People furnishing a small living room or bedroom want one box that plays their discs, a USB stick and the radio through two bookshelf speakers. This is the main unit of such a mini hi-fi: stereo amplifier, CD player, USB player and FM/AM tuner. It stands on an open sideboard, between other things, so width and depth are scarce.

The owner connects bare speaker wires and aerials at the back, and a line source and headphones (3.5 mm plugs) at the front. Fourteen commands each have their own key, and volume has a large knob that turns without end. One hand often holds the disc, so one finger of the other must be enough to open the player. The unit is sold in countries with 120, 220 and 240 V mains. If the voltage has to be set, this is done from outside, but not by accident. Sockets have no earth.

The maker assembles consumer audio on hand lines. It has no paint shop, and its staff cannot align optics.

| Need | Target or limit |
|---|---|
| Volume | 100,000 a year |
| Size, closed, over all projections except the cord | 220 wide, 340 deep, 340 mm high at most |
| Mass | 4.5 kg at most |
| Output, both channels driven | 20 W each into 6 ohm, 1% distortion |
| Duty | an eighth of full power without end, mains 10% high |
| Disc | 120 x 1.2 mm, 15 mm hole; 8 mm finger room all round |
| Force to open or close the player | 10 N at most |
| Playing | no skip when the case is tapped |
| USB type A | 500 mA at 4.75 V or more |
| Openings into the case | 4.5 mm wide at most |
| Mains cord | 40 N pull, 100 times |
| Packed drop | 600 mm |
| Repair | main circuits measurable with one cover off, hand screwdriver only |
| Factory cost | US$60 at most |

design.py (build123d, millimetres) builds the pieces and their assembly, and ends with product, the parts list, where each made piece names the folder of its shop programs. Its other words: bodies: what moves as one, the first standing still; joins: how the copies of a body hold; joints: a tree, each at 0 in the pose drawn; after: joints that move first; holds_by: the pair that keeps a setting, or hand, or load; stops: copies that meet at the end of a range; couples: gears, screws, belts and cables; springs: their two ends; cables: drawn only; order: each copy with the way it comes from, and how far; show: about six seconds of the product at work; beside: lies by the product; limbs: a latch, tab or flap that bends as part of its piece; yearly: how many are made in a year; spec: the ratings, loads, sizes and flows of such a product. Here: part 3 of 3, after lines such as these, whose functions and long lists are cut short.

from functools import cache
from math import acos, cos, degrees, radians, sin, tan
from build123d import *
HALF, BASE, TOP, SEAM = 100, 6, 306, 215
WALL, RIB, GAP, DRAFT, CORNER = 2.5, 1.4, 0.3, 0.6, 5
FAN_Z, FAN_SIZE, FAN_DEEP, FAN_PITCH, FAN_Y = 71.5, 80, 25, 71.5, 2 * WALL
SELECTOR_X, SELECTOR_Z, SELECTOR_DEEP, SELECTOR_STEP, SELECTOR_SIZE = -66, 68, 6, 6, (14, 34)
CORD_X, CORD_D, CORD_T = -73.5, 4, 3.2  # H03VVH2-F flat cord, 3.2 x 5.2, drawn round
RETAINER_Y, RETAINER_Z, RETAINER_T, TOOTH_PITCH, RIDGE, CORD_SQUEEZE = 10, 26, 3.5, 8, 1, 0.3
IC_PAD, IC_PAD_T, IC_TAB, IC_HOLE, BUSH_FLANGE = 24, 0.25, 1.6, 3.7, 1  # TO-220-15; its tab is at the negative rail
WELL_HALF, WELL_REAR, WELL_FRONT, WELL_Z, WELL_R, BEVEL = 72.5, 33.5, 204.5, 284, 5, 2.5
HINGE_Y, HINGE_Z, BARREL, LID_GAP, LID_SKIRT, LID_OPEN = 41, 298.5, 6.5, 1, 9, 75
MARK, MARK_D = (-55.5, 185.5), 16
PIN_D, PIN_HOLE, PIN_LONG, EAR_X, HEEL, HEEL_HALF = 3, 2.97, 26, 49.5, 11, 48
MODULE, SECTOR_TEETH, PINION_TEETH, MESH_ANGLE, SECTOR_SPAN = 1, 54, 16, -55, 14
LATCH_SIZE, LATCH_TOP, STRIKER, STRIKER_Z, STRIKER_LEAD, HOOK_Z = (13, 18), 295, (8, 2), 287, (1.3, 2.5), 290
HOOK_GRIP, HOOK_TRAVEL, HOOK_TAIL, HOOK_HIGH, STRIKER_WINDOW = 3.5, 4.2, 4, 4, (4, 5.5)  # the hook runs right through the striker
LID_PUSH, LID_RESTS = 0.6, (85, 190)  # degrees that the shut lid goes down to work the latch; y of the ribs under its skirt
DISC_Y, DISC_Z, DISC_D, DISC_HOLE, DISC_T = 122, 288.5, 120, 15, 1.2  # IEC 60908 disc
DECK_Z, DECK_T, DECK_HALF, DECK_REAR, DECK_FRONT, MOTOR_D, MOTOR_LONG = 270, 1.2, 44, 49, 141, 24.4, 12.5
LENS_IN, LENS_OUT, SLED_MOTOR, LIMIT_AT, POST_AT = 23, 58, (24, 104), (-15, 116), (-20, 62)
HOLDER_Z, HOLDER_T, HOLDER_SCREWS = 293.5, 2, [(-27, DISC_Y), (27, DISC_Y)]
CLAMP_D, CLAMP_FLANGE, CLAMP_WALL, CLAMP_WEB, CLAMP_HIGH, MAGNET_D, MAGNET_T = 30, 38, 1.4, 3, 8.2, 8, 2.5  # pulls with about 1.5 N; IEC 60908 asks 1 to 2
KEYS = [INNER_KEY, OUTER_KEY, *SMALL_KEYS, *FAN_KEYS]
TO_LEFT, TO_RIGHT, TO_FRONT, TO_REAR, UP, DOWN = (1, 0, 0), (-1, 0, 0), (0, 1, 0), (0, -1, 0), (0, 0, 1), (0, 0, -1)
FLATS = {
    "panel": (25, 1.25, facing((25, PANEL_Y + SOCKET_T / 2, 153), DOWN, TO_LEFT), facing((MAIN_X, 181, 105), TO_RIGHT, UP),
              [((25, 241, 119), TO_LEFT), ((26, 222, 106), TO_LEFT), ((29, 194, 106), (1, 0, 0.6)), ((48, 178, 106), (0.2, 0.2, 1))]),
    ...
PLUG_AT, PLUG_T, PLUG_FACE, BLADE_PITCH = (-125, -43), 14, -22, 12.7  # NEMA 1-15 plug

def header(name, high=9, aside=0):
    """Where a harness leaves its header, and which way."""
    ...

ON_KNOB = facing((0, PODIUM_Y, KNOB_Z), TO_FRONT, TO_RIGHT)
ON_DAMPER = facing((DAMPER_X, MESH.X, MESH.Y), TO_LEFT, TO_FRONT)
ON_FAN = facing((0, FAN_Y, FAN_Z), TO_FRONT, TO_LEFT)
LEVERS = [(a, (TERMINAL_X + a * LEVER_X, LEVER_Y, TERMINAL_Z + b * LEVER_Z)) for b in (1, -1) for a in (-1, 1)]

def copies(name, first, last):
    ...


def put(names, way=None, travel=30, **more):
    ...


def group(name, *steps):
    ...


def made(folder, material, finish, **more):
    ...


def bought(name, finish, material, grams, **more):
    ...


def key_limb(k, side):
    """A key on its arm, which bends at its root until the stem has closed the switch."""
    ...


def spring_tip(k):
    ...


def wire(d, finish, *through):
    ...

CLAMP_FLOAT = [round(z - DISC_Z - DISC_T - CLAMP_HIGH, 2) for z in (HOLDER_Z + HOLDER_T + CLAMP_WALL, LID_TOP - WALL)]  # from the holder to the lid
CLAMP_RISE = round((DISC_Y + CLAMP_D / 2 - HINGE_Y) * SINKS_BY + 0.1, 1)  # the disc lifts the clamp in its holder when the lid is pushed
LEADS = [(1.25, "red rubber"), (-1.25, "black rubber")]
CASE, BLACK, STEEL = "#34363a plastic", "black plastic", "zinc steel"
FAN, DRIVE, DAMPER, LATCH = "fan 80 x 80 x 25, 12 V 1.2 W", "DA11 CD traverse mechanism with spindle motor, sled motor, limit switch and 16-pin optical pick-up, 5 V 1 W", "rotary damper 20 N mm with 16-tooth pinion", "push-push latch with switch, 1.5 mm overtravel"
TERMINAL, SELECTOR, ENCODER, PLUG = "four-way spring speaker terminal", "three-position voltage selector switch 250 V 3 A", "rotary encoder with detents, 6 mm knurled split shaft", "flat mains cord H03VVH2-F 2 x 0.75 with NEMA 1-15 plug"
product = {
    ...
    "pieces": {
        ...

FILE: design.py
        "Left side panel": made("left_side_panel", "ABS V0", CASE),
        "Top panel": made("top_panel", "ABS V0", CASE),
        "Front panel": made("front_panel", "ABS V0", CASE),
        "Display window": made("display_window", "PC", "clear"),
        "Lower trim": made("lower_trim", "ABS", CASE),
        "Outer ring": made("outer_ring", "ABS", CASE),
        "Inner ring": made("inner_ring", "ABS", "#a8abb0 plastic"),
        "Volume knob": made("volume_knob", "ABS", "#a8abb0 plastic"),
        "Key set": made("key_set", "ABS", "#a8abb0 plastic"),
        "CD lid": made("cd_lid", "ABS", CASE),
        "Lid spring": made("lid_spring", "spring steel", "blackened steel", flexible=True),
        "Disc clamp": made("disc_clamp", "ABS", BLACK),
        "Clamp holder": made("clamp_holder", "ABS", BLACK),
        "Pick-up cover": made("pickup_cover", "ABS", BLACK),
        "Support post": made("support_post", "ABS", "white plastic"),
        "Grey insulator": made("insulator", "rubber", "grey rubber"),
        "Blue insulator": made("insulator", "rubber", "blue rubber"),

        "Board support": made("board_support", "ABS V0", "white plastic"),
        "Cord retainer": made("cord_retainer", "ABS V0", "white plastic"),
        "Heat sink": made("heat_sink", "aluminium 6063-T6", "aluminium"),
        "Amplifier bracket": made("amplifier_bracket", "galvanised steel DX51D", STEEL),
        **{f"{name} board": made(f"{folder}_board", "FR4", "green") for name, folder in [("Main", "main"), ("Power", "power"), ("Amplifier", "amplifier"), ("Panel", "panel"), ("USB", "usb"), ("USB socket", "usb_socket"), ("Jack", "jack"), ("CD", "cd")]},
        "Transformer": bought("EI 76 class II mains transformer 120/220/240 V to 2 x 19 V at full load, 85 VA, with thermal fuse", "grey paint", "steel", 1500),
        "Power IC": bought("LM4766T stereo power amplifier IC, TO-220-15 with bare tab", BLACK, "copper", 6),
        "Insulating pad": bought(f"thermally conductive insulating pad {IC_PAD} x {IC_PAD} x {IC_PAD_T}, 0.5 K/W", "grey rubber", "silicone", 0.3),
        "Insulating bush": bought("TO-220 insulating bush", "white plastic", "PPS", 0.1),
        "Fan": bought(FAN, BLACK, "PBT", 50),
        "Fan rotor": bought(FAN, BLACK, "PBT", 25),
        "CD deck": bought(DRIVE, STEEL, "steel", 95),
        "Turntable": bought(DRIVE, BLACK, "steel", 6),
        "Optical pick-up": bought(DRIVE, BLACK, "plastic", 12),
        "Disc": bought("compact disc 120 x 1.2", "chrome", "PC", 16, prop=True),
        "Magnet": {"bought": f"MAGNET {MAGNET_D}x{MAGNET_T}"},
        "Damper": bought(DAMPER, "white plastic", "acetal", 1.5),
        "Damper pinion": bought(DAMPER, "white plastic", "acetal", 1),
        "Lid latch": bought(LATCH, BLACK, "acetal", 3),
        "Latch hook": bought(LATCH, "white plastic", "acetal", 0.1),
        "Hinge pin": bought(f"knurled steel pin {PIN_D} x {PIN_LONG}", STEEL, "steel", 1.3),
        "Speaker terminal": bought(TERMINAL, BLACK, "ABS", 14),
        "Aerial socket": bought("three-pin board socket for FM and AM aerials, face 7 x 10.4", BLACK, "PBT", 1.5),
        "USB socket": bought("upright USB type A socket, 14 high", STEEL, "steel", 3),
        "Terminal lever": bought(TERMINAL, BLACK, "ABS", 0.4),
        "Voltage selector": bought(SELECTOR, BLACK, "PA6", 12),
        "Selector slider": bought(SELECTOR, "red plastic", "PA6", 0.3),
        "Encoder": bought(ENCODER, STEEL, "steel", 3),
        "Encoder shaft": bought(ENCODER, "aluminium", "aluminium", 1),
        "Display": bought("backlit LCD module 78 x 28, 3 to 5 V 0.1 W", "#7fb6e0 plastic", "plastic", 18),
        "Mini jack": bought("3.5 mm stereo jack, upright, with an isolated break contact", BLACK, "PBT", 1.5),
        **{f"Socket {n}": bought(f"flat cable connector, {n} ways", "white plastic", "PBT", 1) for n in (25, 21, 9)},
        **{f"{name} flat cable": bought(f"flexible flat cable, {FLATS[name.lower()][0]} cores, {long} long", "white plastic", "PET", long / 100, flexible=True) for name, long in [("Panel", 150), ("USB", 60), ("CD", 210), ("Jack", 80)]},
        "Plug": bought(PLUG, BLACK, "PVC", 12),
        "Plug blade": bought(PLUG, "brass", "brass", 1.3),
        **{f"{name} screw": {"bought": "TAPPING 2.9x9.5"} for name in ("Back", "Side", "Floor", "Main board", "Amplifier", "Support", "Retainer")},
        **{f"{name} screw": {"bought": "TAPPING 2.6x8"} for name in ("Key", "Board", "Holder")},
        **{f"{name} screw": {"bought": "TAPPING 2.2x6.5"} for name in ("Post", "Damper")},
        "Transformer screw": {"bought": "ISO7045 M4x10"},
        "Transformer nut": {"bought": "ISO10511 M4"},
        "Countersunk screw": {"bought": "WOOD 3x10"},
        "Fan screw": bought("self-tapping fan screw 5 x 13", STEEL, "steel", 2.2, threads=[{"male": True, "d": 5, "pitch": -1.8, "from": [0, 0, 0], "to": [0, 0, -13]}]),
        "Floating screw": bought("washer-head tapping screw 2.6 x 8", STEEL, "steel", 0.9, threads=[{"male": True, "d": 2.6, "pitch": -1.1, "from": [0, 0, 0], "to": [0, 0, -8]}]),
    },
    "bodies": {
        "frame": ["Chassis-1"],
        "lid": ["CD lid-1", "Hinge pin-1", "Hinge pin-2", "Clamp holder-1", "Holder screw-1", "Holder screw-2"],
        "clamp": ["Disc clamp-1", "Magnet-1"],
        "pinion": ["Damper pinion-1"],
        "hook": ["Latch hook-1"],
        "spindle": ["Turntable-1", "Disc-1"],
        "sled": ["Optical pick-up-1"],
        "rotor": ["Fan rotor-1"],
        "knob": ["Volume knob-1", "Encoder shaft-1"],
        "slider": ["Selector slider-1"],
        **{f"lever {k}": [f"Terminal lever-{k}"] for k in range(1, 5)},
    },
    "joins": [
        *[[f"Foot pad-{k}", "Chassis-1" if k < 3 else "Front panel-1", "glue"] for k in range(1, 5)],
        *[[f"{name}-1", "Front panel-1", "snap"] for name in ("Display window", "Lower trim", "Outer ring", "Inner ring", "Chassis")],
        ["Pick-up cover-1", "CD deck-1", "snap"], ["Lid latch-1", "Top panel-1", "snap"],
        ["Hinge pin-1", "CD lid-1", "press"], ["Hinge pin-2", "CD lid-1", "press"], ["Volume knob-1", "Encoder shaft-1", "press"],
        ["Magnet-1", "Disc clamp-1", "glue"], ["Disc-1", "Turntable-1", "rests"],
        # Most of these parts are drawn without their leads
        *[[part, f"{board} board-1", "solder"] for board, parts in {
            "Power": ["Transformer-1", "Voltage selector-1"], "Amplifier": ["Power IC-1"], "Main": ["Speaker terminal-1", "Aerial socket-1", "Socket 25-2", "Socket 9-2"], "USB socket": ["USB socket-1"],
            "Panel": ["Encoder-1", "Display-1", "Socket 25-1", "Socket 21-1"], "USB": ["Socket 21-2", "Socket 21-3"],
            "Jack": ["Mini jack-1", "Mini jack-2", "Socket 9-1"], "CD": ["CD deck-1", "Socket 21-4"]}.items() for part in parts],
        # A flat cable is gripped by its connector's sprung contacts
        *[[f"{name} flat cable-1", f"Socket {FLATS[name.lower()][0]}-{k}", "press"] for name, first in [("Panel", 1), ("USB", 1), ("CD", 3), ("Jack", 1)] for k in (first, first + 1)],
    ],
    "joints": [
        {"name": "latch", "type": "slide", "on": "frame", "moves": "hook", "at": [*MARK, HOOK_Z + 1], "axis": TO_REAR, "range": [0, HOOK_TRAVEL]},
        {"name": "lid", "type": "hinge", "on": "frame", "moves": "lid", "at": [0, HINGE_Y, HINGE_Z], "axis": TO_LEFT, "range": [-LID_PUSH, LID_OPEN], "after": {"latch": HOOK_TRAVEL, "clamp.slide": CLAMP_RISE}, "holds_by": ["Latch hook-1", "CD lid-1"]},
        {"name": "damper", "type": "hinge", "on": "frame", "moves": "pinion", "at": ON_DAMPER.origin, "axis": TO_LEFT},
        {"name": "spindle", "type": "hinge", "on": "frame", "moves": "spindle", "at": [0, DISC_Y, DISC_Z], "axis": UP},
        # The clamp floats 1 mm all round in its holder; the cone centres it and the disc turns it
        {"name": "clamp", "type": "turn-slide", "on": "lid", "moves": "clamp", "at": [0, DISC_Y, HOLDER_Z], "axis": UP, "range": {"slide": CLAMP_FLOAT}, "after": {"latch": HOOK_TRAVEL, "lid": LID_OPEN}},
        {"name": "sled", "type": "slide", "on": "frame", "moves": "sled", "at": [0, DISC_Y - LENS_IN, DECK_Z], "axis": TO_REAR, "range": [0, LENS_OUT - LENS_IN]},
        {"name": "fan", "type": "hinge", "on": "frame", "moves": "rotor", "at": ON_FAN.origin, "axis": TO_FRONT},
        {"name": "volume", "type": "hinge", "on": "frame", "moves": "knob", "at": ON_KNOB.origin, "axis": TO_REAR},
        {"name": "voltage", "type": "slide", "on": "frame", "moves": "slider", "at": [SELECTOR_X, SELECTOR_DEEP, SELECTOR_Z], "axis": UP, "range": [-2 * SELECTOR_STEP, 0], "holds_by": ["Voltage selector-1", "Selector slider-1"]},
        *[{"name": f"terminal {k}", "type": "hinge", "on": "frame", "moves": f"lever {k}", "at": at, "axis": [0, 0, a], "range": [0, 25]} for k, (a, at) in enumerate(LEVERS, 1)],
    ],
    "stops": [{"joint": "lid", "at": LID_OPEN, "between": ["CD lid-1", "Top panel-1"]}, {"joint": "lid", "at": -LID_PUSH, "between": ["CD lid-1", "Lid latch-1"]}],
    "couples": [{"follows": "damper", "drive": "lid", "ratio": -SECTOR_TEETH / PINION_TEETH, "between": ["Damper pinion-1", "CD lid-1"]}],
    "limbs": [key_limb(k, side) for side in (1, -1) for k in range(len(KEYS))],
    "springs": [{"copy": "Lid spring-1", "from": ["frame", spring_tip(1)], "to": ["lid", spring_tip(0)]}],
    "cables": [  # the two-core cord, which the retainer clamps, and each harness are drawn as one round cable
        wire(CORD_D, "black rubber", ((PLUG_AT[0], PLUG_AT[1] + 2, PLUG_T / 2), TO_FRONT), ((-120, -23, 5), (0.7, 1, 0)), ((-90, -12, 5), (1, 0.3, 0.1)), ((CORD_X, -2, 13), (0.4, 1, 0.6)), ((CORD_X, WALL + CORD_D / 2, RETAINER_Z - TOOTH_PITCH / 2), UP),
             ((CORD_X, WALL + RIDGE + CORD_D / 2, RETAINER_Z), UP), ((CORD_X, WALL + CORD_D / 2, RETAINER_Z + 6), UP), ((-70, 15, 42), (0.4, 1, 0.1)), ((-58, 34, 50), (0.2, 0.7, 1)), header("mains", 12)[:2] + [TO_RIGHT]),
        wire(5, "grey rubber", header("secondary"), ((20, 166, 66), TO_LEFT), header("supply")[:2] + [TO_LEFT]),
        wire(4, "grey rubber", header("amp rails"), ((24, 104, 120), (0.2, -1, 0.4)), header("rails")[:2] + [TO_LEFT]),
        wire(3, "white rubber", header("amp signal"), ((26, 136, 96), UP), header("signal")[:2] + [TO_LEFT]),
        *[wire(1.3, finish, ((FAN_SIZE / 2, 18 + k, FAN_Z + 30), TO_LEFT), header("fan", 7, k)[:2] + [TO_LEFT]) for k, finish in LEADS],
        *[wire(1.3, finish, ((MARK[0] + k, MARK[1], WELL_Z - 14), DOWN), header("lid", 7, k)[:2] + [TO_FRONT]) for k, finish in LEADS],
        wire(5, "grey rubber", header("usb"), ((-27, 205, 87), DOWN), ((-19, 211, 46), DOWN), ((-6, 216, 38), (1, 0.3, 0.6)), header("port")[:2] + [TO_FRONT]),
        {"d": 2, "finish": "white rubber", "through": [["frame", (0, DECK_REAR, DECK_Z), TO_REAR], ["frame", (5, 42, 262), DOWN], header("pick-up", 2)[:2] + [TO_FRONT]]},
    ],
    "order": [
        # Flat cables are bent into place and plugged in, the panel's at its hidden end first; the cord goes in under its retainer, the lid's spring is held until its pin is in, and the user loads the disc
        put("Chassis-1"), put(copies("Foot pad", 1, 2), DOWN),
        group("amplifier board", put("Amplifier board-1"), put("Power IC-1", TO_RIGHT)),
        group("amplifier", put("Heat sink-1"), put("Amplifier bracket-1", TO_FRONT), put("Amplifier screw-2", TO_FRONT), put("Insulating pad-1", TO_FRONT),
              put("@amplifier board", TO_LEFT, 60), put("Insulating bush-1", TO_FRONT, 70), put("Amplifier screw-1", TO_FRONT, 70), put("Amplifier screw-3", TO_LEFT)),
        put("@amplifier", UP, 60), put(copies("Floor screw", 4, 5), DOWN),
        put("Board support-1", UP, 60), put("Support screw-1", DOWN),
        group("power", put("Power board-1"), put(["Voltage selector-1", "Selector slider-1"], TO_LEFT), put("Transformer-1", TO_LEFT)),
        put("@power", UP, 130), put(copies("Transformer screw", 1, 4), DOWN), put(copies("Transformer nut", 1, 4), UP, 130),
        group("back", put("Back panel-1"), put(["Fan-1", "Fan rotor-1"], TO_FRONT), put(copies("Fan screw", 1, 2), TO_REAR), put("Cord retainer-1", TO_FRONT), put(copies("Retainer screw", 1, 2), TO_FRONT)),
        put("@back", TO_REAR, 60), put(copies("Back screw", 1, 2), TO_REAR),
        group("main", put("Main board-1"), put(["Speaker terminal-1", *copies("Terminal lever", 1, 4)], TO_RIGHT, 50), put(["Aerial socket-1", "Socket 25-2", "Socket 9-2"], TO_RIGHT)),
        put("@main", path=[[0, 27, 0], [0, 0, 300]]), put(copies("Main board screw", 1, 2), TO_LEFT), put(copies("Back screw", 5, 6), TO_REAR),
        group("panel board", put("Panel board-1"), put(["Encoder-1", "Encoder shaft-1"], TO_FRONT), put(["Display-1", "Socket 25-1"], TO_FRONT), put("Socket 21-1", TO_REAR), put("Panel flat cable-1", in_place="threaded")),
        group("jack board", put("Jack board-1"), put(copies("Mini jack", 1, 2), TO_FRONT), put("Socket 9-1", TO_REAR)),
        group("USB board", put("USB board-1"), put(copies("Socket 21", 2, 3), TO_REAR)),
        group("port board", put("USB socket board-1"), put("USB socket-1", TO_FRONT)),
        group("front", put("Front panel-1"), put(["Display window-1", "Lower trim-1", "Outer ring-1", "Inner ring-1"], TO_FRONT, 50), put("Key set-1", TO_REAR, 80), put(copies("Key screw", 1, 2), TO_REAR, 70),
              put("@panel board", TO_REAR, 70), put("@port board", TO_REAR, 70), put("@jack board", TO_REAR, 70), put(copies("Board screw", 1, 12), TO_REAR, 60),
              put("@USB board", TO_REAR, 50), put(copies("Board screw", 13, 14), TO_REAR, 50), put("USB flat cable-1", in_place="threaded"), put("Volume knob-1", TO_FRONT, 50), put(copies("Foot pad", 3, 4), DOWN)),
        put("@front", TO_FRONT, 80), put(copies("Floor screw", 1, 3), DOWN), put("Jack flat cable-1", in_place="threaded"),
        group("clamp", put("Disc clamp-1"), put("Magnet-1", UP)),
        group("lid", put("CD lid-1"), put("@clamp", DOWN, 50), put("Clamp holder-1", DOWN, 50), put(copies("Holder screw", 1, 2), DOWN), put("Lid spring-1", DOWN, 50)),
        group("CD board", put("CD board-1"), put("Socket 21-4", DOWN)),

        group("drive", put(["CD deck-1", "Turntable-1", "Optical pick-up-1"]), put("Support post-1", DOWN), put("Post screw-1", UP), put("@CD board", DOWN), put("Post screw-2", DOWN), put("Pick-up cover-1", UP),
              put(["Grey insulator-1", "Blue insulator-1"], TO_RIGHT), put(["Grey insulator-2", "Blue insulator-2"], TO_LEFT)),
        group("top", put("Top panel-1"), put("@drive", DOWN, 60), put(copies("Floating screw", 1, 4), DOWN), put("Disc-1", UP, 40), put(["Lid latch-1", "Latch hook-1"], UP, 50),
              put("@lid", path=[[0, 0, 8.3], [0, 20, 20], [0, 0, 40]], aside={"Latch hook-1": [0, -HOOK_TRAVEL, 0]}), put("Hinge pin-1", TO_RIGHT, 50), put("Hinge pin-2", TO_LEFT, 50),
              put(["Damper-1", "Damper pinion-1"], path=[[0, 6, -8], [0, 0, -40]]), put(copies("Damper screw", 1, 2), TO_LEFT, 50)),
        put("@top", path=[[0, -7, 0], [0, 0, 90]]), put(copies("Back screw", 3, 4), TO_REAR), put("Countersunk screw-1", TO_RIGHT), put("Countersunk screw-2", TO_LEFT), put("CD flat cable-1", in_place="threaded"),
        put("Right side panel-1", path=[[0, -8, 0], [-40, 0, 0]]), put(copies("Side screw", 1, 3), TO_RIGHT), put(copies("Side screw", 4, 5), TO_REAR),
        put(["Plug-1", "Plug blade-1", "Plug blade-2"], UP), put("Left side panel-1", UP), put(copies("Side screw", 6, 10), UP),
    ],
    "beside": ["Left side panel-1", *copies("Side screw", 6, 10)],
    "show": [
        {"move": {"lid": -LID_PUSH, "clamp.slide": CLAMP_RISE}, "seconds": 0.2}, {"move": {"latch": HOOK_TRAVEL}, "seconds": 0.2}, {"move": {"lid": LID_OPEN, "clamp.slide": CLAMP_FLOAT[0]}, "seconds": 1.2},
        {"move": {"lid": -LID_PUSH, "clamp.slide": CLAMP_RISE}, "seconds": 1}, {"move": {"latch": 0}, "seconds": 0.2}, {"move": {"lid": 0, "clamp.slide": 0}, "seconds": 0.2},
        {"light": True, "seconds": 0.4}, {"move": {"spindle": 1440, "clamp.turn": 1440, "sled": LENS_OUT - LENS_IN, "fan": 2160, "volume": 180}, "seconds": 2.6, "steady": True},
    ],

    "spec": {"size": [None, None, TOP], "grams": 3800, "volts": 120, "watts": 85},
}
